We need a torpedo-shaped autonomous underwater vehicle for university groups and survey firms. They buy one at a time, and each brings its own instruments. One person should carry it to the water by a handle, launch it, and get it back without a crane. Keep it under 11 kg ready to dive, and inside a case 1,200 mm long and 280 mm square. The handle has to take 170 N. We expect about 50 a year. We're a small machine shop with printers and no moulds, and one fitter builds each vehicle.

It works down to 200 m in sea water, sealed to IP68, and also in lakes. Changing between the two has to be a bank-side job that opens nothing dry. It should cruise at 1.5 m/s, run five hours at an average of 25 W, and hold course, depth and roll by itself. At the surface it needs a satellite fix, a wireless link and a light people can spot. If the thrust dies, it must come up on its own. Being knocked on a rock should mean a small repair, not a flooded vehicle.

Customers need 1.5 litres of dry room and 1 kg for their own gear, on a 14.4 V supply. They must be able to swap it without opening our electronics. Many also have a wet sensor made for a 40 mm well, looking down, with an M10 x 1 cable penetrator. Charging is through the 5.5 x 2.5 mm barrel plug on the chargers they already own, with nothing taken apart.

# The design

**What 200 metres and one pair of hands ask**

At 200 m the sea presses with 2 MPa. The vehicle must also float when the motor stops, so its mass follows its volume: every litre displaced costs a kilogram to carry. I aim for 1% light. At about 9.7 litres that is 9.8 kg, with 100 g of lift in hand. That small reserve means that 100 ml of leaked water sinks it, so I avoid moving seals wherever I can.

**A dry tail and a flooded front**

One dry hull from end to end is the simple layout. At 124 mm diameter it displaces 10.8 litres, so it must weigh 10.9 kg before mast, handle, duct and fins take it past 11. Every payload change would also open the battery's seals.

I keep the tail dry and let the front flood. Two ABS half shells surround a separate dry payload housing, 101.3 mm across between its ends. A wet cable joins it to the tail, so the customer opens only that housing. It holds about 1.8 litres, with a folded tray inside. A 40 mm well under the nose takes the wet sensor, and the housing's front cap has two M10 x 1 ports.

**Hull joints without screws**

The pressure hull is 6061-T6. The plain tail tube has a 4 mm wall: 2 MPa × 62 / 4 = 31 MPa. The thinnest plain walls are 2.9 mm at the cone's socket, 2 × 55 / 2.9 = 38 MPa, and 2.65 mm near the payload housing's ends, 2 × 50.65 / 2.65 = 38 MPa. The flat end walls reach about 74 MPa before their port holes: 1.24 × 2 × (43.6 / 8)² for the payload housing's 8 mm front cap. The mast's hole is another high spot. The flat seat leaves 2.5 mm there, so 50 MPa, and about three times that at the hole's edge, against a yield of 276 MPa. By the buckling formula for short thin tubes the payload tube, the first to buckle, holds over 10 MPa.

Radial screws would put a ring of steel heads into wet aluminium. Instead each joint is a spigot with two O-rings, locked by a square nylon cord threaded in through a slot. Depth pushes the joints together, so the cord only resists handling and inside pressure. At the relief valve's 0.07 MPa that is 740 N over 890 mm² of cord, or 0.8 MPa. The cord groove and its slot lie in a mouth 0.8 mm larger in radius than the bore, so the O-rings pass their edges freely.

**Thrust with no shaft through the hull**

A lip seal would be cheaper to fit, but it wears, and only 100 ml of water stands between wear and loss. I use a magnetic coupling. The inner magnet runs wet inside a titanium cup with a 1 mm wall (2 × 11.5 / 1 = 23 MPa), and the outer magnet runs dry around it.

Drag at 1.5 m/s, with a coefficient of 0.3 on the hull's section, is ½ × 1025 × 0.0121 × 0.3 × 1.5² = 4.2 N. That is 6.3 W of useful power, or about 13 W electrical at half efficiency, which leaves 12 W for electronics. The motor gives 0.2 N m rated and 0.45 N m peak. I estimate that the coupling slips at 0.9 N m. With 100 mm pitch, 2,000 rpm advances 3.3 m/s before slip.

The wet shaft is 316 stainless in plastic bushes, with a thrust washer each way. The propeller is driven by two flats and comes off aft with the duct in place.

**Four fins, because the hull rolls easily**

The mass lies only about 9 mm below the centre of buoyancy. The motor's rated torque would heel the vehicle by asin(0.2 / (9.8 × 9.81 × 0.009)) = 13°. One drive per pair of fins steers and dives but cannot hold roll. A swivelling thruster cannot either, and it steers nothing while stopped. So each fin has its own servo, ±25°.

A stalled fin at 1.5 m/s carries about 2.7 N at 11 mm from its stock, or 0.03 N m. Depth pushes the 6 mm stock in with 56 N, and its PTFE washer adds about 0.02 N m. With O-ring friction on top, the servo has 0.12 N m rated and 0.35 N m peak. A floating coupler takes up misalignment between horn and stock.

Each fin sits on a phenolic post pinned into a titanium stock. The post should snap at about 3 N m, while the stock bends at 20.8 mm³ × 275 MPa = 5.7 N m. A knock costs one post, replaced from outside.

**Seeing the sky from a hull awash**

With 100 g of lift, only about the mast's own volume stands out of the water. Antennas in the nose would stay under, so a mast rises 70 mm above the hull with satellite antenna, wireless antenna, compass and four lamps. A hollow mast would have to resist 2 MPa. This one is solid: a clear printed body, whose rooms are filled through its foot with clear epoxy, which needs no mould.

**Light and level**

Eight brass weights, 1.1 kg together, hang under the payload tray and come off as payload goes in. They slide 46 mm each way to level the vehicle. Six steel keel weights in the nose never come out, so it stays upright with any payload.

Fresh water lifts 9.7 × 0.025 = 0.24 kg less. Six plates of 0.27 kg together sit on a small belly hatch in the flooded section, so they come off without touching a seal. Rigid foam in the first bay and the nose makes up the lift.

**Power, leads and corrosion**

Twelve lithium-ion cells give 14.4 V and 10.5 Ah, or 151 Wh. The pack hangs low under a folded deck. Motor controller, computers, servos, sensors, connectors and relief valve are bought; the five other circuit boards are our own. No cable runs outside the hull. The tail's two harnesses lie in coils, so the stern can stand 150 mm back while it is plugged in. Three zinc anodes guard fin band, joint ring and the payload housing's aft cap, and bonding leads tie cone and tube to the band's anode. Payload tube and front cap rely on their anodising.

**Making fifty a year without moulds**

Hull rings, caps, shaft parts, bosses and stocks are turned, then milled or drilled, so their sealing faces are concentric. Duct, propeller, fins, nose, handle, servo carrier and cradles are PA12 printed from powder, which allows foils and undercuts. The shells are milled from ABS, which weighs almost nothing under water, so thick ribs cost little trim. Deck and tray are laser-cut and bent, with relief at the tray's corners.

**Building and opening it**

The mast goes on the tail tube first. The loaded chassis slides in from the front, then cone and band are joined, plugged in and pushed home from aft. The cords go in and the tail is tested under vacuum. Fins, lower shell, payload housing, nose and upper shell follow. For a payload change, ten screws free the upper shell with its handle.

**Check against the brief**

- Case: met, 1,040 mm long of 1,200; 232 mm wide and 248 mm high over mast and lower fin, of 280.
- Mass: met, about 9.8 kg of 11 in trim. The budget is 8.65 kg plus 0.9 kg of keel weights and fresh-water plates, before final trimming.
- Handle, 170 N: to be tested. As a simple 100 mm beam the grip sees about 32 MPa. The direct pull is 43 N on each of the four nearest shell screws, but the tail, hanging from the joint ring's short neck, adds a prying load, to be worked out before release.
- One person, no crane: to be tried at the water.
- One fitter, fifty a year: to be timed on the first build.
- 200 m and IP68: to be tested under pressure.
- 1.5 m/s: to be tested.
- Five hours at 25 W: to be tested; 151 / 25 = 6.0 h before losses and the low-voltage cut-off.
- Course, depth and roll: to be tested.
- Fix, wireless link and light: to be tested afloat.
- Sea and fresh water: to be tested in a trim tank; no seal is opened.
- Payload: met, 1.1 kg of brass makes way for the 1 kg asked; 1.8 litres less about 0.1 for tray, guide and computer leaves 1.7, against 1.5; 14.4 V, and the tail stays shut.
- Wet sensor: met in nominal size, 40 mm well and M10 x 1 ports; the printed bore has yet to be gauged.
- Charging: met only for 16.8 V lithium-ion chargers under 3 A, through a socket in the band; the buyer must still say what theirs give. The blocking diode's drop leaves the pack short of full, which the five-hour test must include. The socket's pressure cap unscrews with a 5 mm key, and the hull stays shut.
- Knocks: to be tested by breaking posts and striking the mast, whose foot passes the hull.
- Rising by itself: to be tested. There is no drop weight and no second battery, so a leak over about 100 ml defeats it. Five leak probes cut the thrust early. This stays open: a drop weight must be added, or the buyer asked about doing without.

Two more compromises remain. The vehicle hangs about 14° tail down from the handle, since its mass lies some 23 mm aft of the grip's middle. A full payload carried high cuts the righting distance from 9 to about 4 mm, where rated torque would heel it 31°; roll must be tested so loaded.

design.py (build123d, millimetres) builds the pieces and their assembly, and ends with product, the parts list, where each made piece names the folder of its shop programs. Its other words: bodies: what moves as one, the first standing still; joins: how the copies of a body hold; joints: a tree, each at 0 in the pose drawn; holds_by: the pair that keeps a setting, or hand, or load; flexible: thin and springy; cables: drawn only; order: each copy with the way it comes from, and how far; show: about six seconds of the product at work; in_place: wound, tied or threaded where it sits; yearly: how many are made in a year; spec: the ratings, loads, sizes and flows of such a product; drives: what moves each axis; balances: it walks, flies, swims or balances. Part 1 of 4:

FILE: design.py
"""X runs forward from the duct's trailing edge, Y to port, Z up."""
import functools
import math

from build123d import *


# ---- Hull stations
HULL_R = 62
TAIL_ARC = 420  # radius of the tail's outline
TAIL_TANGENT = 227  # where that outline meets the cylinder
CONE_X, BAND_X, TUBE_X, RING_X, SHELL_X, NOSE_X, BOW_X = 49, 173, 240, 453, 459, 923, 1040
FIN_X, FIN_TIP, FIN_TRAVEL = 186, 116, 25
FIN_CLOCKS = {"top": 0, "starboard": 90, "bottom": 180, "port": 270}  # degrees from the top toward starboard
AXIS_Z = FIN_TIP
EDGE = 0.3  # broken edge at each seam; the edges of the notches and cord slots are broken as much
PITCH = {2: 0.4, 2.5: 0.45, 3: 0.5, 4: 0.7, 5: 0.8}  # ISO metric coarse


def hull_r(x):
    return HULL_R - TAIL_ARC + math.sqrt(TAIL_ARC**2 - max(TAIL_TANGENT - x, 0) ** 2)


def polar(r, clock):
    """(y, z) at a radius and an angle from the top toward starboard."""
    return -r * math.sin(math.radians(clock)), r * math.cos(math.radians(clock))


# ---- Sealed joints: a spigot with two O-rings, locked by a nylon cord
CONE_BORE, TUBE_BORE, CAN_BORE = 52, 58, 48  # radii of the H8 bores
SPIGOT_L, SPIGOT_PLAY, LEAD_L, LEAD_H = 22, 0.04, 2.5, 0.7  # e7 spigot with a 15 degree lead-in
SEAL_CORD, SEAL_W, SEAL_DEPTH, SEALS_AT = 2.65, 3.6, 2, (12.3, 17.3)  # ISO 3601 grooves
CORD, CORD_W, CORD_AT = 2.4, 2.65, 5  # square lock cord, its groove, and how far that lies from the seam
LOCK_STEP, LOCK_L, RAMP_L = 0.8, 6.8, 3  # groove, slot and notches lie in a wider mouth, which the O-rings pass free before a 15 degree ramp squeezes them
ENTRY_L, ENTRY_W, ENTRY_CLOCK = 16, 2.5, 45  # slot through which the cord is threaded
PRY_L, PRY_DEPTH = 11, 2  # pry notch on each side of a seam
KEY_D, KEY_L, KEY_AT, KEY_DEPTH, KEY_NOTCH = 2, 6, 1.4, 3, (2.2, 2.7)  # clocking pin at the top, and its notch
SMALL_CORD, SMALL_W, SMALL_DEPTH = 1.5, 2, 1.2  # the small O-rings and their grooves


def lock(bore):
    """Radius of a socket's mouth, on which the cord lies."""
    return bore + LOCK_STEP


def spigot(seam, way, bore):
    """Outline of a spigot that runs from its seam forward (way 1) or aft (-1), in rising x."""
    r = bore - SPIGOT_PLAY
    return [(seam + way * a, b) for a, b in ((0, lock(r)), (LOCK_L, lock(r)), (LOCK_L + RAMP_L / 2, r), (SPIGOT_L - LEAD_L, r), (SPIGOT_L, r - LEAD_H))][::way]


def socket(seam, way, bore):
    """Outline of the bore that takes such a spigot, in rising x."""
    return [(seam + way * a, b) for a, b in ((0, lock(bore) + EDGE), (1, lock(bore)), (LOCK_L, lock(bore)), (LOCK_L + RAMP_L, bore), (SPIGOT_L + 1, bore))][::way]


def spigot_grooves(seam, way, bore):
    """Grooves are (middle, width, radius of the floor, radius of the mouth)."""
    return [(seam + way * CORD_AT, CORD_W, lock(bore) - CORD_W / 2, lock(bore))] + [(seam + way * a, SEAL_W, bore - SEAL_DEPTH, bore) for a in SEALS_AT]


def socket_groove(seam, way, bore):
    return seam + way * CORD_AT, CORD_W, lock(bore) + CORD_W / 2, lock(bore)


# ---- Duct and propeller
DUCT_OUTSIDE = [(0, 56), (10, 59.2), (22, 61), (32, 60.8), (36, 59.9), (37, 58.8)]
DUCT_INSIDE = [(36, 57.6), (32, 56.1), (22, 54.9), (10, 54.8), (0, 54.8)]
DUCT_HUB_X, DUCT_HUB_R, DUCT_BORE, DUCT_SEAT_X = 27, 11, 8.15, 39  # conical hub, its bore, which passes over the propeller's hub, and the seat of its screws
VANES, VANE_T, VANE_SKEW = 4, 4, -6  # skewed against the propeller's swirl
VANE_ROWS = [(10, 35, 15.5), (57.5, 28.5, 13)]  # radius, middle x, chord
TIP_HOLES = [polar(18.3, 45 + 90 * k) for k in range(4)]  # M3 screws through duct and collar
BLADES, BLADE_PITCH, BLADE_CLOCK = 3, 100, -20
BLADE_ROWS = [(8, 19, 13, 4.4), (13, 14, 22, 4.4), (19, 12.5, 26, 3.8), (30, 13.5, 29, 2.6), (42, 15.5, 27, 2), (50, 16, 19, 1.6), (53, 16, 10, 1.3)]  # radius, middle x, chord, thickness
HUB_X, HUB_R, HUB_L = 8, 10, 17.4
# The hub's flats turn the propeller, and its thrust bears on the flange ahead of it, whose unbroken face runs on the thrust washer
HUB_SLEEVE, HUB_FLATS, HUB_FROM, HUB_FLANGE, HUB_FLANGE_R = 6.5, 11, 7.5, 14.2, DUCT_BORE - 0.15
HUB_CAP_L, HUB_CAP_PILOT, HUB_RECESS = 6, 5.4, (7, 4)  # the cap keeps the propeller on its hub; radius and depth round the nut
SHAFT_R, SHAFT_PLAY, SHAFT_X, SHAFT_END = 3, 0.02, 5, 97.5  # ground 0.04 under size for its plain bushes
SHAFT_THREAD, SHAFT_THREAD_L = 5, 8.5
PIN_D, PIN_L, ROTOR_PIN_X = 3, 12, 58
DRIVE_PIN_X = HUB_X + 11  # through hub and shaft, under the propeller
THRUST_WASHER = (6.4, 12, 1.6)
SHAFT_BUSH, STOCK_BUSH = (6, 8, 6, 12), (6, 8, 4, 12)  # flanged bushes: bore, housing, length, flange; the flange is 1 thick
SHAFT_OUTSIDE = [(0, 1.9), (0.6, SHAFT_THREAD / 2), (SHAFT_THREAD_L, SHAFT_THREAD / 2), (SHAFT_THREAD_L + 0.5, SHAFT_R - SHAFT_PLAY),
                 (SHAFT_END - SHAFT_X - 0.5, SHAFT_R - SHAFT_PLAY), (SHAFT_END - SHAFT_X, SHAFT_R - 0.5)]
HUB_OUTSIDE = [(HUB_FROM, HUB_SLEEVE - 0.4), (HUB_FROM + 0.4, HUB_SLEEVE), (HUB_FLANGE, HUB_SLEEVE), (HUB_FLANGE, HUB_FLANGE_R), (HUB_L - 0.4, HUB_FLANGE_R), (HUB_L, HUB_FLANGE_R - 0.4)]
HUB_CAP_OUTSIDE = [(0, HUB_R - 1.2), (1.2, HUB_R), (HUB_CAP_L, HUB_R), (HUB_CAP_L, HUB_CAP_PILOT), (HUB_FROM - 0.4, HUB_CAP_PILOT), (HUB_FROM, HUB_CAP_PILOT - 0.4)]
HUB_CAP_INSIDE = [(0, HUB_RECESS[0]), (HUB_RECESS[1], HUB_RECESS[0]), (HUB_RECESS[1], SHAFT_R), (HUB_FROM, SHAFT_R)]

# ---- Motor and magnetic coupling: the outer magnet drives the inner one through the wall of the barrier cup, so no shaft passes the hull
CUP_BORE, CUP_WALL, CUP_LAND, CUP_FLANGE, CUP_FLOOR, CUP_L = 11.5, 1, 14, (15.5, 2), 44, 53
CUP_OUTSIDE = [(0, CUP_FLANGE[0]), (CUP_FLANGE[1], CUP_FLANGE[0]), (CUP_FLANGE[1], CUP_LAND - 0.03), (11, CUP_LAND - 0.03), (13, CUP_BORE + CUP_WALL),
               (CUP_FLOOR + 2, CUP_BORE + CUP_WALL), (CUP_FLOOR + 3, CUP_BORE), (CUP_FLOOR + 3, 6.5), (CUP_L - 1, 6.5), (CUP_L, 5.5)]
CUP_INSIDE = [(0, CUP_BORE + 0.4), (0.4, CUP_BORE), (CUP_FLOOR, CUP_BORE), (CUP_FLOOR, SHAFT_BUSH[1] / 2), (CUP_FLOOR + 6.5, SHAFT_BUSH[1] / 2), (CUP_FLOOR + 6.5, 0)]
CUP_GROOVE = (7, SMALL_W, CUP_LAND - SMALL_DEPTH, CUP_LAND)
COLLAR_X, COLLAR_FACE, COLLAR_R, COLLAR_NOSE, COLLAR_PILOT = 28, 43, 21.8, DUCT_BORE - 0.15, 3
COLLAR_L = CONE_X + COLLAR_PILOT - COLLAR_X
COLLAR_OUTSIDE = [(0, COLLAR_NOSE - 0.5), (0.5, COLLAR_NOSE), (COLLAR_FACE - COLLAR_X, COLLAR_NOSE), (COLLAR_FACE - COLLAR_X, COLLAR_R), (CONE_X - COLLAR_X, 22.3),
                  (CONE_X - COLLAR_X, CUP_BORE - 0.04), (COLLAR_L - 0.5, CUP_BORE - 0.04), (COLLAR_L, CUP_BORE - 0.54)]
COLLAR_INSIDE = [(0, SHAFT_BUSH[1] / 2 + 0.3), (0.3, SHAFT_BUSH[1] / 2), (6, SHAFT_BUSH[1] / 2), (6, 3.4), (COLLAR_L, 3.4)]
FLUSH_AT, FLUSH_R = 18, 8.5  # two ways through the collar let the cup flood, vent and be rinsed
FLUSH_MOUTH, FLUSH_INWARD, FLUSH_ALONG = COLLAR_R + 1, (2.5, 15.6), (2, 6)  # drill and depth of their radial and axial legs
WET_X, WET_NECK, WET_CORE, WET_R, SHEATH_T = 54.1, 7.9, 6, 11, 0.8  # the shaft floats 0.5 between its thrust washers
MAGNET_X, MAGNET_L, GLUE = 64, 25, 0.05
WET_L, SHEATH_L = MAGNET_X + MAGNET_L + 2 - WET_X, MAGNET_L + 4
WET_OUTSIDE = [(0, WET_CORE - 0.3), (0.3, WET_CORE), (WET_NECK, WET_CORE), (WET_NECK, WET_R - SHEATH_T - 0.02), (WET_NECK + 2, WET_R - SHEATH_T - 0.02),
               (WET_NECK + 2, WET_CORE - 0.02), (WET_L - 0.3, WET_CORE - 0.02), (WET_L, WET_CORE - 0.3)]
SHEATH_OUTSIDE = [(0, WET_R), (SHEATH_L - 0.5, WET_R), (SHEATH_L, WET_R - 0.5)]
SHEATH_INSIDE = [(0, WET_R - SHEATH_T), (SHEATH_L - 2, WET_R - SHEATH_T), (SHEATH_L - 2, WET_CORE), (SHEATH_L, WET_CORE)]
DRY_MAGNET, DRY_R, DRY_FLOOR, DRY_WEB, DRY_HUB, DRY_L = (13.2, 16.5), 18.2, 39.5, 3, 7, 49
SET_SCREW_AT = DRY_L - 3.3
MOUNT_X, MOUNT_T, MOUNT_R, MOUNT_LEDGE = 116, 4, 44, 6
MOUNT_CIRCLE, MOUNT_CLOCKS = MOUNT_R - MOUNT_LEDGE / 2, [45 + 90 * k for k in range(4)]
MOUNT_HOLES = [polar(MOUNT_CIRCLE, clock) for clock in MOUNT_CLOCKS]
MOTOR_R, MOTOR_L, MOTOR_BASE, MOTOR_PILOT, MOTOR_SHAFT, MOTOR_FLAT = 21, 36, 6, 6, (2.5, 16), 2
MOTOR_HOLES = [polar(12.5, 90 * k) for k in range(4)]  # M3 on a 25 circle, the usual face of a 42 mm outrunner
DRY_OUTSIDE = [(0, DRY_R - 0.4), (0.4, DRY_R), (DRY_FLOOR + DRY_WEB - 1, DRY_R), (DRY_FLOOR + DRY_WEB, DRY_R - 1), (DRY_FLOOR + DRY_WEB, DRY_HUB), (DRY_L - 0.4, DRY_HUB), (DRY_L, DRY_HUB - 0.4)]
DRY_INSIDE = [(0, DRY_MAGNET[1] + GLUE + 0.4), (0.4, DRY_MAGNET[1] + GLUE), (MAGNET_L, DRY_MAGNET[1] + GLUE), (MAGNET_L, DRY_MAGNET[1] - 0.5), (DRY_FLOOR, DRY_MAGNET[1] - 0.5), (DRY_FLOOR, MOTOR_SHAFT[0]), (DRY_L, MOTOR_SHAFT[0])]
MOUNT_OUTSIDE = [(0, MOUNT_R - 0.64), (0.6, MOUNT_R - 0.04), (MOUNT_T - 0.3, MOUNT_R - 0.04), (MOUNT_T, MOUNT_R - 0.34)]
MOUNT_INSIDE = [(0, MOTOR_PILOT), (MOUNT_T - 0.4, MOTOR_PILOT), (MOUNT_T, MOTOR_PILOT + 0.4)]
MOUNT_WINDOWS, MOUNT_WINDOW_D = [polar(27, 45 + 90 * k) for k in range(4)], 16

# ---- Tail cone, fin band, tail tube and joint ring
CONE_L, BAND_L, TUBE_L, RING_L = BAND_X - CONE_X, TUBE_X - BAND_X, RING_X - TUBE_X, SHELL_X - RING_X
CONE_OUTSIDE = [(0, hull_r(CONE_X)), (CONE_L - EDGE, hull_r(BAND_X - EDGE), TAIL_ARC), (CONE_L, hull_r(BAND_X) - EDGE)]
CONE_SUMP = (CONE_L - SPIGOT_L - 1, CONE_BORE - 0.7)  # the foot of the cone's sloping floor, where a leak gathers
CONE_SLOPE = math.degrees(math.atan2(CONE_SUMP[1] - MOUNT_R, CONE_X + CONE_SUMP[0] - MOUNT_X - MOUNT_T))
CONE_INSIDE = [(0, CUP_FLANGE[0] + 0.1), (CUP_FLANGE[1], CUP_FLANGE[0] + 0.1), (CUP_FLANGE[1], CUP_LAND + 0.4), (3.5, CUP_LAND), (13, CUP_LAND), (13, 24.5), (39, 34.8),
               (49, MOUNT_R - MOUNT_LEDGE), (MOUNT_X - CONE_X, MOUNT_R - MOUNT_LEDGE), (MOUNT_X - CONE_X, MOUNT_R), (MOUNT_X + MOUNT_T - CONE_X, MOUNT_R),
               CONE_SUMP, *socket(CONE_L, -1, CONE_BORE)]
CONE_GROOVE = socket_groove(CONE_L, -1, CONE_BORE)
BAND_BORE, BAND_MOUTH, POCKET_R, CARRIER_X = 46, 47.6, 53, 200
BAND_OUTSIDE = [*spigot(0, -1, CONE_BORE), (0, hull_r(BAND_X) - EDGE), (EDGE, hull_r(BAND_X + EDGE)), (TAIL_TANGENT - BAND_X, HULL_R, TAIL_ARC),
                (BAND_L - EDGE, HULL_R), (BAND_L, HULL_R - EDGE), *spigot(BAND_L, 1, TUBE_BORE)]
BAND_INSIDE = [(-SPIGOT_L, BAND_MOUTH + 0.5), (0.5 - SPIGOT_L, BAND_MOUTH), (-6, BAND_MOUTH), (-4, BAND_BORE), (CARRIER_X - BAND_X, BAND_BORE), (CARRIER_X - BAND_X, POCKET_R),
               (BAND_L + SPIGOT_L - 0.5, POCKET_R), (BAND_L + SPIGOT_L, POCKET_R + 0.5)]
BAND_GROOVES = spigot_grooves(0, -1, CONE_BORE) + spigot_grooves(BAND_L, 1, TUBE_BORE)
BAND_KEYS = [(-KEY_AT, lock(CONE_BORE)), (BAND_L + KEY_AT, lock(TUBE_BORE))]
LEDGE_R = (BAND_BORE + POCKET_R) / 2
CARRIER_HOLES = [polar(LEDGE_R, 45 + 90 * k) for k in range(4)]
BOND_CLOCK, BOND_ROOM, CONE_BOND_CLOCK = 160, 24, 135  # a screw in the band's ledge takes the bonding leads of cone and tube, so the band's anode guards all three
FITTING_X, FITTING_SEAT, FITTING_HEAD, FITTING_THREAD = 222, 58.8, 3, (16, 1)  # four flush fittings in the band's belly and port side
FITTING_CLOCKS = {"altimeter": 180, "switch": 225, "charge": 270, "relief": 315}
ANODE_D, ANODE_T, ANODE_TAP = 20, 5, 5.8  # zinc buttons on band, joint ring and payload housing
ANODE_SEAT, ANODE_CLOCK, RING_ANODE, CAP_ANODE = 55.5, 225, (0, -34), (-18, 22)
TUBE_OUTSIDE = [(0, HULL_R - EDGE), (EDGE, HULL_R), (TUBE_L - EDGE, HULL_R), (TUBE_L, HULL_R - EDGE)]
TUBE_INSIDE = socket(0, 1, TUBE_BORE) + socket(TUBE_L, -1, TUBE_BORE)
TUBE_GROOVES = [socket_groove(0, 1, TUBE_BORE), socket_groove(TUBE_L, -1, TUBE_BORE)]
WEB_T = 10  # pressure wall of joint ring and aft cap
LAND_R, BEAD_AT, BEAD_R, BEAD_PLAY, NECK_L, NECK_BORE = 50.8, 15.5, 3, 0.1, 20, 47  # the shells close over a beaded neck at each end
NECK_R = LAND_R - BEAD_PLAY
RING_OUTSIDE = [*spigot(0, -1, TUBE_BORE), (0, HULL_R - EDGE), (EDGE, HULL_R), (RING_L - EDGE, HULL_R), (RING_L, HULL_R - EDGE), (RING_L, NECK_R),
                (RING_L + NECK_L - 0.5, NECK_R), (RING_L + NECK_L, NECK_R - 0.5)]
RING_INSIDE = [(-SPIGOT_L, POCKET_R + 0.5), (0.5 - SPIGOT_L, POCKET_R), (RING_L - WEB_T, POCKET_R), (RING_L - WEB_T, 0), (RING_L, 0), (RING_L, NECK_BORE),
               (RING_L + NECK_L - 0.5, NECK_BORE), (RING_L + NECK_L, NECK_BORE + 0.5)]
RING_GROOVES = spigot_grooves(0, -1, TUBE_BORE)
CONNECTOR_THREAD, PORT_THREAD = (12, 1.5), (10, 1)  # wet connectors; depth sensor, vent plug and spare ports
PAYLOAD_PORT, DEPTH_PORT = (-26, 20), (0, 34)
RING_PORTS = [(PAYLOAD_PORT, CONNECTOR_THREAD), (DEPTH_PORT, PORT_THREAD)]
PEG_AT, PEG_D, PEG_L, PEG_DEPTH = 7, 3, 10, 4  # dowels that clock the lower shell and the payload housing
VENT_AT, VENT_D = 10, 2.5

# ---- Fins and their drives; heights are measured outward from the top of the boss
BOSS_TOP, BOSS_R, BOSS_FLANGE, BOSS_LAND, BOSS_LAND_L, BOSS_L, BOSS_THREAD = 60, 11, 2.5, 8, 7, 13.5, (14, 1)
STOCK_WASHER = (6.2, 12, 0.5)  # takes the sea's thrust on the stock
BOSS_BORE, BUSH_SEAT, BUSH_SUNK = 3.1, STOCK_BUSH[2] - 1, 0.5
BOSS_OUTSIDE = [(-BOSS_L, BOSS_THREAD[0] / 2 - 0.7), (0.7 - BOSS_L, BOSS_THREAD[0] / 2), (-BOSS_LAND_L, BOSS_THREAD[0] / 2), (-BOSS_LAND_L, BOSS_LAND - 0.34), (0.3 - BOSS_LAND_L, BOSS_LAND - 0.04),
                (-BOSS_FLANGE, BOSS_LAND - 0.04), (-BOSS_FLANGE, BOSS_R), (-EDGE, BOSS_R), (0, BOSS_R - EDGE)]
BOSS_INSIDE = [(-BOSS_L, STOCK_BUSH[1] / 2), (BUSH_SEAT - BOSS_L, STOCK_BUSH[1] / 2), (BUSH_SEAT - BOSS_L, BOSS_BORE), (-BUSH_SUNK - BUSH_SEAT, BOSS_BORE),
               (-BUSH_SUNK - BUSH_SEAT, STOCK_BUSH[1] / 2), (-BUSH_SUNK, STOCK_BUSH[1] / 2), (-BUSH_SUNK, STOCK_BUSH[3] / 2 + 0.1), (0, STOCK_BUSH[3] / 2 + 0.1)]
BOSS_SEAL, BOSS_RELIEF = (-4.7, SMALL_W, BOSS_LAND - SMALL_DEPTH, BOSS_LAND), (-BOSS_LAND_L - 0.8, 1.6, 6.3, BOSS_THREAD[0] / 2)
STOCK_SEALS = [(z, SMALL_W, STOCK_BUSH[0] / 2 + SMALL_DEPTH, BOSS_BORE) for z in (-5.5, -8.5)]
SPANNER_HOLES, SPANNER_HOLE = [(-8.5, 0), (8.5, 0)], (2, 1.5)  # for a pin spanner
STOCK_R, STOCK_FOOT, STOCK_HEAD_R, STOCK_TOP = 2.98, -20.4, 4, 8.5  # its head bears on the washer and is bored for the fin's post
STOCK_SEAT, STOCK_SOCKET = 1 + STOCK_WASHER[2] - BUSH_SUNK, 3
# The post is the fin's weak link. It snaps over the stock's head at about 3 N m, which is 60 N at the tip from any side and 60 % of what bends the stock
POST_R, POST_FOOT, POST_TOP = STOCK_SOCKET - 0.02, 2.5, 22
POST_PIN, POST_PIN_Z = (1.5, 2 * STOCK_HEAD_R), 4.5  # spring pin through head and post
POST_FROM, POST_FLAT, FIN_SCREW_Z = 14, 2.2, 17.5  # the flat that turns the fin
POST_OUTSIDE = [(POST_FOOT, POST_R - 0.4), (POST_FOOT + 0.4, POST_R), (POST_TOP - 0.4, POST_R), (POST_TOP, POST_R - 0.4)]
TANG_T, TANG_L, TANG_LEAD, CLIP_Z = 2.45, 4.1, 0.3, -15.4
PILOT_R, PILOT_CONE = 2.7, (-14.5, -13.4)  # tang and clip groove lie on a thin end that passes the O-rings free; a 15 degree cone then spreads them
STOCK_OUTSIDE = [(STOCK_FOOT, PILOT_R - 0.4), (STOCK_FOOT + 0.8, PILOT_R), (PILOT_CONE[0], PILOT_R), (PILOT_CONE[1], STOCK_R), (STOCK_SEAT, STOCK_R), (STOCK_SEAT, STOCK_HEAD_R),
                 (STOCK_TOP, STOCK_HEAD_R)]
STOCK_INSIDE = [(STOCK_FOOT, 0), (POST_FOOT, 0), (POST_FOOT, STOCK_SOCKET), (STOCK_TOP - EDGE, STOCK_SOCKET), (STOCK_TOP, STOCK_SOCKET + EDGE)]
CLIP_GROOVE = (CLIP_Z + 0.35, 0.8, 2, PILOT_R)  # DIN 6799 size 4
FIN_TRAIL, FIN_LEAD, FIN_T = -32, (18, 1.5), (11.5, 4.5)  # edges from the stock, and thickness, at root and tip
FIN_ROOT = (0.1, 2.9)  # the root follows the hull: its height at trailing and leading edge
FIN_SCREW_Y, FIN_SCREW_L, SOCKET_PLAY = -4.5, 8, 0.12
FIN_SKIRT = (12, -20, 8.4)  # the root is hollow round the stock's head, so the post alone carries the fin: front, back, thickness
SERVO_CASE, SERVO_EARS, SERVO_HOLES, SERVO_OFFSET = (22.8, 12.2), (32.3, 2.5), 27.8, 5.3  # micro servo frame
SERVO_UP, SERVO_DOWN, SERVO_COLLAR = 6.8, 15.9, 4
SERVO_GEAR = (4.5, 2, 1.5)  # the output's gear, shut in under the collar: radius, depth and thickness
SPLINE_R, SPLINE_ROOT, SPLINE_L, SPLINE_TEETH = 2.4, 2.15, 3, 21  # the usual micro servo spline
SERVO_SCREWS = [SERVO_OFFSET - SERVO_HOLES / 2, SERVO_OFFSET + SERVO_HOLES / 2]
CARRIER_HALF, CARRIER_WALL, CARRIER_SPAN, CARRIER_RIM, CARRIER_ARM, CARRIER_CORNER = 22.7, 7.5, (-14, 23.5), 3, 5, 5  # square cage; the servos' ears lie on its faces
CARRIER_FLOOR, CONDUIT_AT, CONDUIT = 2, 37, (11, 14.4)  # the floor keeps the servos' leads off the motor, and the conduits keep the motor's leads off the horns
LEAD_SLOT, TONGUE_PLAY = 7.4, 0.2  # each servo's pocket is slotted to the aft end for its lead; the floor's tongues then fill the slots and take the aft screws
SERVO_POCKET = (SERVO_CASE[0] + 0.5, SERVO_CASE[1] + 0.5)
HORN_AT, HORN_L, HORN_W, HORN_H, HORN_T = CARRIER_HALF + SERVO_UP + SERVO_COLLAR + 0.4, 24, 7, 3.4, 2  # double-arm horn
# The coupler is an Oldham disc: it floats 0.5 each way along the horn, and the tang as much across it. The stock stands 1 clear of it and of the horn's screw
COUPLER_R, COUPLER_L, COUPLER_FORK, COUPLER_PLAY = 8, 8.4, 3, 0.05
COUPLER_AT = HORN_AT + HORN_H - COUPLER_FORK
COUPLER_RECESS, COUPLER_SLOT, COUPLER_LEAD = (5.8, 1.5), 8.5, 0.5  # round the horn's screw; length and lead-in of the tang's slot
STOP_X, STOP_Y, STOP_POST = 5.5, 7.75, (10, 7)  # the horn meets a post at 30 degrees each way
TAIL_BOARD_X, TAIL_BOARD_HALF, TAIL_BOARD_EYE = 212, 42, 10  # shuts the fin drives off from the loose leads, and joins them to two harnesses
TAIL_HOLES = [polar(25.5, 45 + 90 * k) for k in range(4)]
TAIL_PLUGS = {"top": (6, 14.5), "starboard": (-6, 14.5), "bottom": (-6, -14.5), "port": (6, -14.5), "power": (-21, 0), "signals": (-33, 0),
              "altimeter": (20, -6), "charge": (20, 7), "switch": (29, -7), "aft leak": (29, 7)}
SERVO_PIN_STEP = {"top": -2, "starboard": -2, "bottom": 2.5, "port": 2.5}  # along y from signal to supply to ground: the JST PH sockets face the other way from the XH

# ---- Mast; x is measured from the middle of its foot
MAST_X, POD_Z, POD_R, POD_WALL, MAST_SPLIT = 379, 122, 10, 2.2, 121
MAST_ROWS = [(60, 45, -80, 18), (MAST_SPLIT, 33, -68, 13)]  # height, leading edge, trailing edge, thickness
POD_TAIL, POD_WAIST, POD_FRONT = -68, -39, 24
MAST_GAP, FOOT_STEP = 0.6, 1.8  # the blade and the foot's rim stand clear of the painted tube, so the nuts pull only the seal face home
MAST_PEG_X, MAST_PEG, MAST_PEG_Z, MAST_PEG_LEAD = -40, (5.4, 4), 60.6, 0.3  # a peg under the blade keeps it in line, and is free lengthwise
PEG_POCKET_D, PEG_POCKET_Z = 6, 60  # the peg's blind pocket in the tube
FOOT_SEAT, FOOT_R, FOOT_SEAT_R, FOOT_H, FOOT_PEG, FOOT_BORE, FOOT_STEM, FOOT_THREAD = 60.5, 15, 13, 3.5, (5.5, 16.5), 3.5, 15, (16, 1)
FOOT_ROUND = 1.5  # the flange's rounded rim
FOOT_OUTSIDE = [(-FOOT_STEM, FOOT_THREAD[0] / 2 - 0.7), (0.7 - FOOT_STEM, FOOT_THREAD[0] / 2), (0, FOOT_THREAD[0] / 2), (0, FOOT_SEAT_R), (FOOT_STEP, FOOT_SEAT_R), (FOOT_STEP, FOOT_R),
                (FOOT_H - FOOT_ROUND, FOOT_R), (FOOT_H, FOOT_R - FOOT_ROUND, FOOT_ROUND), (FOOT_H, FOOT_PEG[0]), (FOOT_PEG[1] - 0.5, FOOT_PEG[0]), (FOOT_PEG[1], FOOT_PEG[0] - 0.5)]
FOOT_GROOVE = (SMALL_DEPTH / 2, SMALL_DEPTH, 11.3, 9.3)  # face seal
FOOT_THREAD_L = 11.5
FOOT_KEYS, FOOT_SLOT = [(z, 1.6, FOOT_PEG[0] - 0.6, FOOT_PEG[0]) for z in (10.5, 14)], (3, 8.5)  # resin locks into the peg's grooves and into the slot for the leads
SADDLE_Z, SADDLE_R, MAST_NUT = 52, 13, (19, 2.5)  # two thin nuts lock each other under the saddle washer
BOARD_T = 1.6
STROBE_OUTLINE = [(-54, -2.5), (-38, -7), (22, -7), (24, -5), (24, 5), (22, 7), (-38, 7), (-54, 2.5)]
STROBE_LEADS = {"plus": (-49, -0.6), "minus": (-46, -0.6), "coax": (-43, 0.8)}
ANTENNA_FEED, COMPASS_LEAD = (2.3, 80.5), (-2.5, 86.5)  # x and z on the upright board
ANTENNA_PARTS, CHIP_ROOM = {"compass": (1, 93), "core": (-3.5, 93), "supply": (5.5, 93), "match": (21, 98), "short": (24, 100.8)}, (2.4, 2.6, 1)
LAMPS_X, PATCH_X, PATCH, LAMP = (-30, -18, -9, 19), 5, (12, 4), (7, 10, 1.2)
RESISTORS, RESISTOR_ROOM = [(x, 3) for x in (-36, -24, -3.2, 13.3)], (2.8, 4.2, 1.3)  # one beside each lamp
ANTENNA_OUTLINE = [(-4, 77.5), (5, 77.5), (10, 84), (28, 84), (28, 108), (-9, 108), (-9, 82)]
ANTENNA_ROOM, ANTENNA_ROOM_W = [(-7.5, MAST_SPLIT), (-7.5, 82), (-4, 76), (4, 76), (9, 85), (26.5, 85), (26.5, MAST_SPLIT)], 5  # lets its parts and leads pass between the edge guides
LEAD_WAY = [(-51, MAST_SPLIT), (-50, 107), (-39, 93), (-13, 73), (-7, 69), (3, 69), (3, 78), (-9, 82), (-33, 99), (-41, 109), (-41, MAST_SPLIT)]
CAP_PEGS, POD_ROOM_END = [-60, 30.5], 28.5
CAP_PEG_D, CAP_PEG_L, PEG_SOCKET, PEG_SLOT_L = 2, 2, (2.2, 2.3), 3.4  # the front peg places the cap in a round socket; the aft one only aligns it, in a slot

# ---- Chassis, battery and boards
SHEET_T, BEND_R, FLANGE_H = 2, 2, 20
CHASSIS_X, CHASSIS_L, CHASSIS_W, DECK_Z = SHELL_X - WEB_T, 190, 84, -10  # flange's face; the deck's underside
CHASSIS_HOLES = [(y, DECK_Z - 11) for y in (-28, 0, 28)]
STANDOFF_D, STANDOFF_L, STACK_L = 4.2, 8, 12
BOARD_Z = DECK_Z + STANDOFF_L
DRIVER_X, POWER_X, CONTROL_X = 280, 332, 398
DRIVER_SIZE, POWER_SIZE, CONTROL_SIZE, COMPUTER_SIZE = (36, 36), (60, 76), (66, 76), (65, 30)


def corners(length, width):
    return [(a * length / 2, b * width / 2) for a in (-1, 1) for b in (-1, 1)]


DRIVER_HOLES, POWER_HOLES, CONTROL_HOLES, COMPUTER_HOLES = corners(30.5, 30.5), corners(52, 68), corners(58, 68), corners(58, 23)
DECK_POSTS = [(x + a, b) for x, holes in ((DRIVER_X, DRIVER_HOLES), (POWER_X, POWER_HOLES), (CONTROL_X, CONTROL_HOLES)) for a, b in holes]
POWER_PLUGS = {"battery": (-10, 31), "motor": (-10, -31), "tail": (14, 23), "payload": (20, 5), "rails": (11, -31)}
CONTROL_PLUGS = {"tail": (-12.5, -33), "depth": (5.5, -33), "fore leak": (14.5, -33), "payload leak": (22, -23), "rails": (-21, -23), "motor": (-19, 33), "thermistor": (-10, 33),
                 "compass": (0.5, 33), "strobe": (12, 33), "computer": (23.5, 22), "satellite": (-22, 22)}
INERTIAL_AT, INERTIAL = (13, 0), (18, 16, 3)
BATTERY_X, BATTERY, CELL_R = 347, (138, 56.5, 38), 9.3
PAD, BATTERY_TOP = (130, 50, 2), DECK_Z - 1.5  # foam between deck and battery, squeezed by a quarter
CRADLE_R, CRADLE_L, CRADLE_END, CRADLE_SCREW = TUBE_BORE - 0.6, 16, 4, (4, 36)
CRADLE_HORN, CRADLE_GAP = (11, 35), CHASSIS_W + 0.8  # each cradle reaches up past both edges of the deck: length and height of these horns, and the gap between them
BUFFER, BUFFER_CLOCKS, BUFFER_SQUEEZE = (8, 3), (60, 135, 225, 300), 0.3  # four rubber buffers on each cradle press on the bore, and carry deck and battery every way
BUFFERS = [(CRADLE_HORN[0] / 2 - CRADLE_END, TUBE_BORE + BUFFER_SQUEEZE - BUFFER[1], clock) for clock in BUFFER_CLOCKS]
CRADLES = [(BATTERY_X - BATTERY[0] / 2, 1), (BATTERY_X + BATTERY[0] / 2, -1)]
CRADLE_HOLES = [(x + way * CRADLE_SCREW[0], side * CRADLE_SCREW[1]) for x, way in CRADLES for side in (-1, 1)]
PROBE, KEEL_WAY = (12, 6, 3), 12  # leak probes hang in notches that let water run along the keel, at both ends of each dry room
CRADLE_ROOF = PROBE[2] - CRADLE_R
TIE_X, TIE_Y, TIE_STRAP, HARNESS_D = 266, 33, (2.5, 1), 4.5  # a cable tie round each edge of the deck anchors a harness
TIE_HOLES = [(TIE_X, side * (TIE_Y - TIE_STRAP[1] / 2)) for side in (-1, 1)]
COIL_X, HAIRPIN_L = (232, 250), 55  # service loops: the band is plugged in while it stands 150 back from the tube, and the mast while the control board still shows

# ---- Payload shells, handle and nose, which flood; x is measured from the shells' aft end, and in the nose from its seam
SHELL_L, COVE_R = NOSE_X - SHELL_X, 6
LID_GAP, LID_SLACK = 0.5, 0.8  # the upper shell is short at each end, and its bead grooves are wider inboard, so it lifts off askew
LANDS = [(0, 48), (122, 148), (225, 239), (328, 342), (431, SHELL_L)]  # ribs that carry the screws and the housing
BAYS = [(a[1], b[0]) for a, b in zip(LANDS, LANDS[1:])]
SHELL_SCREWS = [(SHELL_L / 2 + 103 * k, side * 57.7) for k in range(-2, 3) for side in (-1, 1)]
SCREW_SEAT, SCREW_POCKET, INSERT_D, INSERT_L = 10, 6, 4, 6
NICK_AT, NICK = 7.5, (2.5, 8, 60.5)  # pry slot across the seam at each end: width, height in each shell, floor
DRAIN_D, AIR_WAY = 6, (50.5, 6)  # drains at the keel; middle and radius of the groove along the crown that leads all air to the vent slot
KEEL_HOLES = [(a + b) / 2 for a, b in BAYS[1:]] + [SHELL_L - PEG_AT]  # the last takes the nose's peg
HANDLE_X, HANDLE_SPAN, HANDLE_SEAT, NUT_SEAT, NUT_POCKET = 85, 100, 68, 56.8, 16
HANDLE_FEET = [HANDLE_X - HANDLE_SPAN / 2, HANDLE_X + HANDLE_SPAN / 2]
HANDLE_ROWS = [(51, 58, 0, 21, 16), (49.5, 68, 12, 18, 15), (46, 76.5, 32, 15, 14.5), (39.5, 82.5, 58, 11, 14), (30, 85, 84, 9, 13.5), (15, 85.3, 90, 8.5, 13.5)]  # x, z, lean, depth, width
NOSE_WALL = 3.5
NOSE_VENT, NOSE_KEY = (54, 4), (5.4, 6)  # height and bore of the vent into the air way; the peg that keeps it at the top
NOSE_RIB, NOSE_RIB_CLOCKS = (12, 3), (30, 150)  # start and thickness of the ribs that carry float and keel
WELL_X, WELL_R, WELL_TOP, WELL_WALL = 75, 20, -10, 3  # a 40 mm well under the nose holds a sounder, camera or water sensor in the open sea, or else a flush blank
WELL_SCREW_Z, WELL_SCREW_L, WELL_BOSS_R = -22, 10, 5  # a set screw from the bow holds either
WELL_GRIP, WELL_INSERT_AT = 1, 8  # how far that screw stands into the well, and its insert out from it
BLANK_PLAY, BLANK_NIB, BLANK_DRAIN = 0.2, (1.5, 4, -45), (14, 3)  # the nib that clocks the blank and stops it flush: reach, width, top; the drain's place and size

# ---- Dry payload housing
CAP_FLANGE, CAP_R, CAP_POCKET, CAN_INNER = 6, 53.5, 43.6, 47.6
CAN_R, CAN_COLLAR, CAN_PLAY = LAND_R - 0.15, 12, 1.5  # turned to clear the shells' ribs; a dowel holds its aft end and the other floats
CAN_X = SHELL_X + LANDS[1][1] + CAN_PLAY + CAP_FLANGE
CAN_L = LANDS[4][0] - LANDS[1][1] - 2 * (CAN_PLAY + CAP_FLANGE)
SHELL_PEGS = [PEG_AT, CAN_X - CAP_FLANGE / 2 - SHELL_X]
CAN_OUTSIDE = [(0, CAP_R - EDGE), (EDGE, CAP_R), (CAN_COLLAR, CAP_R), (CAN_COLLAR + 5, CAN_R), (CAN_L - CAN_COLLAR - 5, CAN_R), (CAN_L - CAN_COLLAR, CAP_R), (CAN_L - EDGE, CAP_R), (CAN_L, CAP_R - EDGE)]
CAN_INSIDE = [*socket(0, 1, CAN_BORE), (SPIGOT_L + 2, CAN_INNER), (CAN_L - SPIGOT_L - 2, CAN_INNER), *socket(CAN_L, -1, CAN_BORE)]
CAN_GROOVES = [socket_groove(0, 1, CAN_BORE), socket_groove(CAN_L, -1, CAN_BORE)]
CAP_OUTSIDE = [(-CAP_FLANGE, CAP_R - 0.5), (0.5 - CAP_FLANGE, CAP_R), (-0.5, CAP_R), (0, CAP_R - 0.5), *spigot(0, 1, CAN_BORE)]
FRONT_WEB, SPARE_PORTS = 8, [((y, 0), PORT_THREAD) for y in (-12, 12)]  # two plugged M10x1 ports in the front cap take the usual cable penetrators for wet sensors
CAP_MOUTH = [(SPIGOT_L - 0.5, CAP_POCKET), (SPIGOT_L, CAP_POCKET + 0.5)]
CAP_GROOVES = spigot_grooves(0, 1, CAN_BORE)
CAN_PORT, CAN_VENT = (18, 22), (0, -30)
CAP_PORTS = [(CAN_PORT, CONNECTOR_THREAD), (CAN_VENT, PORT_THREAD)]
TRAY_X, TRAY_L, TRAY_W, TRAY_Z = CAN_X + WEB_T - CAP_FLANGE, 232, 70, -21
TRAY_SIDE, TRAY_END_W, TRAY_RELIEF = 14, 54, 7  # height of the folded sides; width of the end flanges; gap at each corner
TRAY_HOLES = [(y, TRAY_Z + 13) for y in (-20, 0, 20)]
TRAY_COMPUTER = 62
TRAY_SLOT, TRAY_SLOT_Y = (26, TRAY_L - 26, 4.5), -21  # the trim slot runs beside the computer
TRAY_POSTS = [(TRAY_COMPUTER + a, b) for a, b in COMPUTER_HOLES]
GUIDE_R, GUIDE_T, GUIDE_LEAD, GUIDE_WINDOWS = CAN_INNER - 0.3, 8, 4, [(19, 42), (-26, 22)]  # a plastic disc leads the tray's free end into the tube and holds it there
GUIDE_ROOF, GUIDE_LEDGE = PROBE[2] + 0.2 - GUIDE_R, (8, 8, 3)  # the leak probe hangs under its ledge

# ---- Trim: 1 % light and level in sea water, with its mass under the handle's grip and 9 mm under its centre of buoyancy, or 4 mm with a full payload
WEIGHT_T, WEIGHT_R, WEIGHT_WASHER = 12, 45, (4.3, 9, 0.8)  # the weights on the tray give way to payload, and clear the tube's bore
WEIGHTS = 8  # they stand at the tray's middle, where a payload lies, and slide 46 each way
WEIGHTS_X = [TRAY_X + TRAY_L / 2 + (WEIGHT_T + 0.5) * (k - (WEIGHTS - 1) / 2) for k in range(WEIGHTS)]
HATCH_SPAN, HATCH_W, HATCH_CORNER, HATCH_LEDGE, HATCH_SEAT, HATCH_PLAY = (21, 135), 32, 6.5, 11, 57.5, 0.3  # in the lower shell's belly
HATCH_SCREWS, HATCH_DRAIN = [HATCH_SPAN[0] + 6, HATCH_SPAN[1] - 6], 113
PLATE, PLATES, PLATE_AT = (70, 28, 3), 6, 68  # plates on the hatch, at the centre of buoyancy: all come off for fresh water
PLATE_BOLTS, PLATE_HOLE, PLATE_CORNER = (-20, 20), 4.5, 5
FLOAT_X, FLOAT_L, FLOAT_R = SHELL_X + BAYS[0][0] + 1, BAYS[0][1] - BAYS[0][0] - 2, LAND_R + COVE_R - 0.1  # rigid foam in the first bay
FLOAT_SPAN, FLOAT_STUB_R, FLOAT_STUB_TOP = (-28, FLOAT_L + 21), LAND_R - 0.5, 9  # a stub at each end reaches under the wet plugs
FLOAT_OUTSIDE = [(FLOAT_SPAN[0], FLOAT_STUB_R), (0, FLOAT_STUB_R), (0, FLOAT_R - 5), (5, FLOAT_R, 5), (FLOAT_L - 5, FLOAT_R), (FLOAT_L, FLOAT_R - 5, 5),
                 (FLOAT_L, FLOAT_STUB_R), (FLOAT_SPAN[1], FLOAT_STUB_R)]
FLOAT_FLAT, FLOAT_WINDOW = 54.5, (PAYLOAD_PORT[0], CAN_PORT[0], CAN_PORT[1], 21)  # the flat lets air by; the window passes the wet cable
FLOAT_POCKET_X, FLOAT_POCKET, FLOAT_ROOF = SHELL_X + PLATE_AT - FLOAT_X, (PLATE[0] + 4, HATCH_W + 2, 9.5), -31  # over the plates: its middle; length, width and corner; its roof
BOW_FLOAT_R, BOW_FLOAT_SPAN = NECK_BORE - 0.15, (-30, 88)  # rigid foam in the nose; x is measured from the nose's seam
BOW_FLOAT_OUTSIDE = [(BOW_FLOAT_SPAN[0], BOW_FLOAT_R - 1), (BOW_FLOAT_SPAN[0] + 1, BOW_FLOAT_R), (66, BOW_FLOAT_R), (BOW_FLOAT_SPAN[1], 35, 85)]
PLUG_ROOM, CABLE_WAY_R = (22, 22), 10  # radius and depth of the room before the spare ports, and the way from there to the well
BOW_FLOAT_INSIDE = [(BOW_FLOAT_SPAN[0], PLUG_ROOM[0]), (BOW_FLOAT_SPAN[0] + PLUG_ROOM[1], PLUG_ROOM[0]), (BOW_FLOAT_SPAN[0] + PLUG_ROOM[1], CABLE_WAY_R), (WELL_X, CABLE_WAY_R), (WELL_X, 0)]
WELL_ROOM_R, WELL_ROOF = WELL_R + WELL_WALL + 0.5, 20  # the float is forked round the well, and leaves room over it for the sensor's cable
KEEL_Z, KEEL_T, KEEL_FRONT, KEELS = -26, 12, 47, 6  # fixed segments in a notch under that float keep it upright with any payload
KEEL_NOTCH = (KEEL_FRONT - KEELS * KEEL_T - 0.2, KEEL_FRONT + 0.2)

FORE, AFT, DOWN = Rot(0, 90, 0), Rot(0, -90, 0), Rot(180, 0, 0)  # turn a part's +z forward, aft or down
LOW = (Align.CENTER, Align.CENTER, Align.MIN)


# ---- Sketches and cutters that several pieces share
def outline(points, plane=Plane.XY):
    """A face through points; a third number is the radius of the arc that ends there."""
    with BuildSketch(plane) as face:
        with BuildLine():
            for a, b in zip(points, [*points[1:], points[0]]):
                if len(b) > 2:
                    RadiusArc(a[:2], b[:2], b[2])
                else:
                    Line(a[:2], b)
        make_face()
    return face.sketch


def wall(outside, inside=0, plane=Plane.XY):
    """Half section of a turned piece; inside is an outline, or the radius of a plain bore."""
    if not isinstance(inside, list):
        inside = [(outside[0][0], inside), (outside[-1][0], inside)]
    if inside[-1][0] < outside[-1][0]:
        inside = [*inside, (outside[-1][0], 0)]
    return outline(outside + inside[::-1], plane)


def grooves(rows, plane=Plane.XY):
    with BuildSketch(plane) as faces:
        for middle, width, floor, mouth in rows:
            with Locations((middle, (floor + mouth) / 2)):
                Rectangle(width, abs(mouth - floor))
    return faces.sketch


def cord_grooves(rows):
    """A socket's grooves, with both edges broken."""
    with BuildSketch() as faces:
        add(grooves(rows))
        with Locations(*[(middle + side * width / 2, mouth) for middle, width, _, mouth in rows for side in (-1, 1)]):
            RegularPolygon(EDGE, 4)
    return faces.sketch


def foil(plane, lead, trail, thickness, edge=0.9):
    """A symmetric NACA section along the plane's x, with a blunt trailing edge."""
    steps = [(1 - math.cos(math.pi * k / 10)) / 2 for k in range(1, 11)]
    side = [(lead + (trail - lead) * s, 5 * thickness * (0.2969 * s**0.5 - 0.126 * s - 0.3516 * s**2 + 0.2843 * s**3 - 0.1036 * s**4) + edge / 2 * s) for s in steps]
    with BuildSketch(plane) as face:
        with BuildLine():
            curve = Spline(*side[::-1], (lead, 0), *[(x, -y) for x, y in side])
            Line(curve @ 1, curve @ 0)
        make_face()
    return face.sketch


def drill_depth(d, depth):
    return depth + 2 * PITCH[d]


def tapped(d, depth):
    """Cutter for a blind tapped hole down from z = 0, with its tap drill."""
    core, floor = (d - PITCH[d]) / 2, drill_depth(d, depth)
    with BuildPart() as cutter:
        revolve(outline([(0, 0), (0, d / 2), (-depth, d / 2), (-depth, core), (-floor, core), (-floor - 0.6 * core, 0)], Plane.ZX), Axis.Z)
    return cutter.part

def drilled(d, depth):
    """Cutter for a blind hole down from z = 0, with the drill's point."""
    with BuildPart() as cutter:
        revolve(outline([(0, 0), (0, d / 2), (-depth, d / 2), (-depth - 0.3 * d, 0)], Plane.ZX), Axis.Z)
    return cutter.part


def radial(x, r, clock=0):
    """A place on the hull whose z points outward."""
    return Rot(clock, 0, 0) * Pos(x, 0, r)


def entry_slot(x, bore):
    with BuildPart() as cutter:
        with BuildSketch(Plane(radial(x, lock(bore) - 1, ENTRY_CLOCK))):
            SlotOverall(ENTRY_L, ENTRY_W, rotation=90)
        extrude(amount=10)
    return cutter.part


def seam_notches(x, bore, clocked=True):
    """Cutter for the two pry notches and the clocking notch in a socket's end."""
    with BuildPart() as cutter:
        with Locations(radial(x, bore, 90), radial(x, bore, 270)):
            Box(2 * PRY_DEPTH, PRY_L, 20)
        if clocked:
            with Locations(radial(x, bore)):
                Box(2 * KEY_NOTCH[1], KEY_NOTCH[0], 20)
    return cutter.part


def bead(x):
    with BuildSketch() as face:
        with Locations((x, NECK_R)):
            Circle(BEAD_R - BEAD_PLAY)
    return face.sketch


# ---- Thruster
def make_duct():
    with BuildPart() as duct:
        with BuildSketch():
            with BuildLine():
                Spline(*DUCT_OUTSIDE, *DUCT_INSIDE)
                Line(DUCT_INSIDE[-1], DUCT_OUTSIDE[0])
            make_face()
        revolve(axis=Axis.X)
        revolve(wall([(DUCT_HUB_X, DUCT_HUB_R), (COLLAR_FACE, COLLAR_R, 22)], DUCT_BORE), Axis.X)
        for k in range(VANES):
            loft([foil(Plane(radial(x, r, 360 / VANES * k) * Rot(0, 0, VANE_SKEW)), chord / 2, -chord / 2, VANE_T) for r, x, chord in VANE_ROWS])
        with Locations(*[Pos(DUCT_SEAT_X, y, z) * AFT for y, z in TIP_HOLES]):
            Cylinder(1.7, 10, mode=Mode.SUBTRACT)
            Cylinder(3.1, 12, align=LOW, mode=Mode.SUBTRACT)
    return duct.part


def make_propeller():
    """Right-handed, of constant pitch; its origin is the cap's aft face."""
    with BuildPart() as propeller:
        revolve(wall([(HUB_CAP_L, HUB_R), (HUB_L - 0.2, DUCT_HUB_R)]), Axis.X)
        for k in range(BLADES):
            loft([foil(Plane(radial(x - HUB_X, r, 360 / BLADES * k) * Rot(0, 0, -math.degrees(math.atan2(2 * math.pi * r, BLADE_PITCH)))), chord / 2, -chord / 2, t)
                  for r, x, chord, t in BLADE_ROWS])
        with BuildSketch(Plane.YZ):
            Circle(HUB_SLEEVE + 0.1)
            Rectangle(2 * HUB_R, HUB_FLATS + 0.2, mode=Mode.INTERSECT)
        extrude(amount=HUB_L, mode=Mode.SUBTRACT)
        with BuildSketch(Plane.YZ):
            Circle(HUB_R + 0.2)
        extrude(amount=HUB_CAP_L, mode=Mode.SUBTRACT)
        with BuildSketch(Plane.YZ.offset(HUB_FLANGE)):
            Circle(HUB_FLANGE_R + 0.2)
        extrude(amount=HUB_L, mode=Mode.SUBTRACT)
    return propeller.part


def make_propeller_hub():
    with BuildPart() as hub:
        revolve(wall(HUB_OUTSIDE, SHAFT_R), Axis.X)
        with Locations(radial(HUB_FLANGE, HUB_FLATS / 2), radial(HUB_FLANGE, HUB_FLATS / 2, 180)):
            Box(HUB_L, 2 * HUB_R, 3, align=(Align.MAX, Align.CENTER, Align.MIN), mode=Mode.SUBTRACT)
        with Locations(radial(DRIVE_PIN_X - HUB_X, 0, 90)):
            Hole(PIN_D / 2)
    return hub.part


def make_propeller_cap():
    with BuildPart() as cap:
        revolve(wall(HUB_CAP_OUTSIDE, HUB_CAP_INSIDE), Axis.X)
    return cap.part


def make_propeller_shaft():
    with BuildPart() as shaft:
        revolve(wall(SHAFT_OUTSIDE), Axis.X)
        with Locations(radial(DRIVE_PIN_X - SHAFT_X, 0, 90), radial(ROTOR_PIN_X - SHAFT_X, 0, 90)):
            Hole(PIN_D / 2)
    return shaft.part


def make_tail_collar():
    with BuildPart() as collar:
        revolve(wall(COLLAR_OUTSIDE, COLLAR_INSIDE), Axis.X)
        with Locations(*[Pos(0, y, z) * AFT for y, z in TIP_HOLES]):
            Hole(1.7)
        with Locations(radial(FLUSH_AT, FLUSH_MOUTH), radial(FLUSH_AT, FLUSH_MOUTH, 180)):
            add(drilled(*FLUSH_INWARD), mode=Mode.SUBTRACT)
        with Locations(Pos(COLLAR_L, 0, FLUSH_R) * FORE, Pos(COLLAR_L, 0, -FLUSH_R) * FORE):
            add(drilled(*FLUSH_ALONG), mode=Mode.SUBTRACT)
    return collar.part


def make_barrier_cup():
    with BuildPart() as cup:
        revolve(wall(CUP_OUTSIDE, CUP_INSIDE), Axis.X)
        revolve(grooves([CUP_GROOVE]), Axis.X, mode=Mode.SUBTRACT)
    return cup.part


def make_wet_rotor():
    with BuildPart() as rotor:
        revolve(wall(WET_OUTSIDE, SHAFT_R), Axis.X)
        with Locations(radial(ROTOR_PIN_X - WET_X, 0, 90)):
            Hole(PIN_D / 2)
    return rotor.part


def make_rotor_sheath():
    with BuildPart() as sheath:
        revolve(wall(SHEATH_OUTSIDE, SHEATH_INSIDE), Axis.X)
    return sheath.part


def make_dry_rotor():
    with BuildPart() as rotor:
        revolve(wall(DRY_OUTSIDE, DRY_INSIDE), Axis.X)
        with Locations(radial(SET_SCREW_AT, DRY_HUB)):
            Hole(1.5, DRY_HUB)
    return rotor.part


def make_motor_mount():
    with BuildPart() as mount:
        revolve(wall(MOUNT_OUTSIDE, MOUNT_INSIDE), Axis.X)
        with Locations(*[Pos(0, y, z) * AFT for y, z in MOUNT_HOLES + MOTOR_HOLES]):
            Hole(1.7)
        with Locations(*[Pos(0, y, z) * AFT for y, z in MOUNT_WINDOWS]):
            Hole(MOUNT_WINDOW_D / 2)
    return mount.part


# ---- Tail hull
def make_tail_cone():
    with BuildPart() as cone:
        revolve(wall(CONE_OUTSIDE, CONE_INSIDE), Axis.X)
        revolve(cord_grooves([CONE_GROOVE]), Axis.X, mode=Mode.SUBTRACT)
        with Locations(*[Pos(0, y, z) * AFT for y, z in TIP_HOLES], *[Pos(MOUNT_X - CONE_X, y, z) * FORE for y, z in MOUNT_HOLES]):
            add(tapped(3, 7), mode=Mode.SUBTRACT)
        add(entry_slot(CONE_GROOVE[0], CONE_BORE), mode=Mode.SUBTRACT)
        add(seam_notches(CONE_L, CONE_BORE), mode=Mode.SUBTRACT)
    return cone.part


def make_fin_band():
    with BuildPart() as band:
        revolve(wall(BAND_OUTSIDE, BAND_INSIDE), Axis.X)
        revolve(grooves(BAND_GROOVES), Axis.X, mode=Mode.SUBTRACT)
        with Locations(*[radial(FIN_X - BAND_X, BOSS_TOP - BOSS_FLANGE, clock) for clock in FIN_CLOCKS.values()]):
            CounterBoreHole(BOSS_LAND, BOSS_R + 0.1, 0, BOSS_LAND_L - BOSS_FLANGE + 0.3)
            Hole(BOSS_THREAD[0] / 2, BOSS_L)
            Cone(BOSS_LAND, BOSS_LAND + 0.4, 0.7, align=(Align.CENTER, Align.CENTER, Align.MAX), mode=Mode.SUBTRACT)
        with Locations(*[radial(FITTING_X - BAND_X, FITTING_SEAT, clock) for clock in FITTING_CLOCKS.values()]):
            CounterBoreHole(FITTING_THREAD[0] / 2, BOSS_R + 0.1, 0, 10)
        with Locations(radial(FIN_X - BAND_X, ANODE_SEAT, ANODE_CLOCK)):
            Cylinder(ANODE_D / 2 + 0.3, 2 * ANODE_T, align=LOW, mode=Mode.SUBTRACT)
            add(tapped(3, ANODE_TAP), mode=Mode.SUBTRACT)
        with Locations(*[Pos(CARRIER_X - BAND_X, y, z) * FORE for y, z in [*CARRIER_HOLES, polar(LEDGE_R, BOND_CLOCK)]]):
            add(tapped(3, 8), mode=Mode.SUBTRACT)
        with Locations(*[radial(x, r) for x, r in BAND_KEYS]):
            Hole(KEY_D / 2, KEY_DEPTH)
    return band.part


def make_tail_tube():
    with BuildPart() as tube:
        revolve(wall(TUBE_OUTSIDE, TUBE_INSIDE), Axis.X)
        revolve(cord_grooves(TUBE_GROOVES), Axis.X, mode=Mode.SUBTRACT)
        for seam, groove in zip((0, TUBE_L), TUBE_GROOVES):
            add(entry_slot(groove[0], TUBE_BORE), mode=Mode.SUBTRACT)
            add(seam_notches(seam, TUBE_BORE), mode=Mode.SUBTRACT)
        with Locations(radial(MAST_X - TUBE_X, FOOT_SEAT)):
            Cylinder(FOOT_SEAT_R + 0.1, 5, align=LOW, mode=Mode.SUBTRACT)
            Hole(FOOT_THREAD[0] / 2 + 0.1, 8)
        with Locations(radial(MAST_X + MAST_PEG_X - TUBE_X, PEG_POCKET_Z)):
            Cylinder(PEG_POCKET_D / 2, 5, align=LOW, mode=Mode.SUBTRACT)
    return tube.part


def make_joint_ring():
    with BuildPart() as ring:
        revolve(wall(RING_OUTSIDE, RING_INSIDE), Axis.X)
        revolve(bead(RING_L + BEAD_AT), Axis.X)
        revolve(grooves(RING_GROOVES), Axis.X, mode=Mode.SUBTRACT)
        for (y, z), (d, _) in RING_PORTS:
            with Locations(Pos(RING_L, y, z) * FORE):
                Hole(d / 2, WEB_T)
        with Locations(*[Pos(RING_L - WEB_T, y, z) * AFT for y, z in CHASSIS_HOLES]):
            add(tapped(3, 6.8), mode=Mode.SUBTRACT)
        with Locations(Pos(RING_L, *RING_ANODE) * FORE):
            add(tapped(3, ANODE_TAP), mode=Mode.SUBTRACT)
        with Locations(radial(-KEY_AT, lock(TUBE_BORE))):
            Hole(KEY_D / 2, KEY_DEPTH)
        with Locations(radial(RING_L + PEG_AT, LAND_R, 180)):
            Hole(PEG_D / 2, 5)
        with Locations(radial(RING_L + VENT_AT, LAND_R)):
            Hole(VENT_D / 2, 5)
    return ring.part


# ---- Fins
def make_fin():
    span = FIN_TIP - BOSS_TOP
    with BuildPart() as fin:
        loft([foil(Plane.XY.offset(z), lead, FIN_TRAIL, t) for z, lead, t in zip((FIN_ROOT[0] - 0.3, span), (FIN_LEAD[0] + 0.9, FIN_LEAD[1]), FIN_T)])
        extrude(outline([(FIN_TRAIL - 1, -5), (FIN_TRAIL - 1, FIN_ROOT[0]), (FIN_LEAD[0] + 2, FIN_ROOT[1]), (FIN_LEAD[0] + 2, -5)], Plane.XZ), FIN_T[0], both=True, mode=Mode.SUBTRACT)
        extrude(foil(Plane.XY, *FIN_SKIRT), STOCK_TOP + 0.3, dir=(0, 0, 1), mode=Mode.SUBTRACT)
        Cylinder(POST_R + SOCKET_PLAY, POST_FROM + 0.5, align=LOW, mode=Mode.SUBTRACT)
        with BuildSketch():
            Circle(POST_R + SOCKET_PLAY)
            with Locations((0, -POST_FLAT)):
                Rectangle(10, 10, align=(Align.CENTER, Align.MIN), mode=Mode.INTERSECT)
        extrude(amount=POST_TOP + 0.5, mode=Mode.SUBTRACT)
        with Locations(Pos(0, FIN_SCREW_Y, FIN_SCREW_Z) * Rot(90, 0, 0)):
            CounterSinkHole(1.4, 2.8, FIN_SCREW_L + 0.5, 90)
    return fin.part


def make_fin_boss():
    with BuildPart() as boss:
        revolve(wall(BOSS_OUTSIDE, BOSS_INSIDE, Plane.ZX), Axis.Z)
        revolve(grooves([BOSS_SEAL, BOSS_RELIEF, *STOCK_SEALS], Plane.ZX), Axis.Z, mode=Mode.SUBTRACT)
        with Locations(*SPANNER_HOLES):
            Hole(SPANNER_HOLE[0] / 2, SPANNER_HOLE[1])
    return boss.part


def make_fin_stock():
    with BuildPart() as stock:
        revolve(outline([STOCK_INSIDE[0], *STOCK_OUTSIDE, *STOCK_INSIDE[:0:-1]], Plane.ZX), Axis.Z)
        revolve(grooves([CLIP_GROOVE], Plane.ZX), Axis.Z, mode=Mode.SUBTRACT)
        for side in (-1, 1):
            flat = [(TANG_T / 2 - TANG_LEAD, 0), (TANG_T / 2, TANG_LEAD), (TANG_T / 2, TANG_L), (STOCK_R, TANG_L), (STOCK_R, 0)]
            extrude(outline([(side * x, STOCK_FOOT + z) for x, z in flat], Plane.XZ), STOCK_R, both=True, mode=Mode.SUBTRACT)
        with Locations(Pos(0, 0, POST_PIN_Z) * FORE):
            Hole(POST_PIN[0] / 2)
    return stock.part


def make_fin_post():
    with BuildPart() as post:
        revolve(wall(POST_OUTSIDE, 0, Plane.ZX), Axis.Z)
        with Locations((0, -POST_FLAT, POST_FROM)):
            Box(10, 3, POST_TOP, align=(Align.CENTER, Align.MAX, Align.MIN), mode=Mode.SUBTRACT)
        with Locations(Pos(0, 0, POST_PIN_Z) * FORE):
            Hole(POST_PIN[0] / 2)
        with Locations(Pos(0, 0, FIN_SCREW_Z) * Rot(90, 0, 0)):
            Hole(1.25)
    return post.part
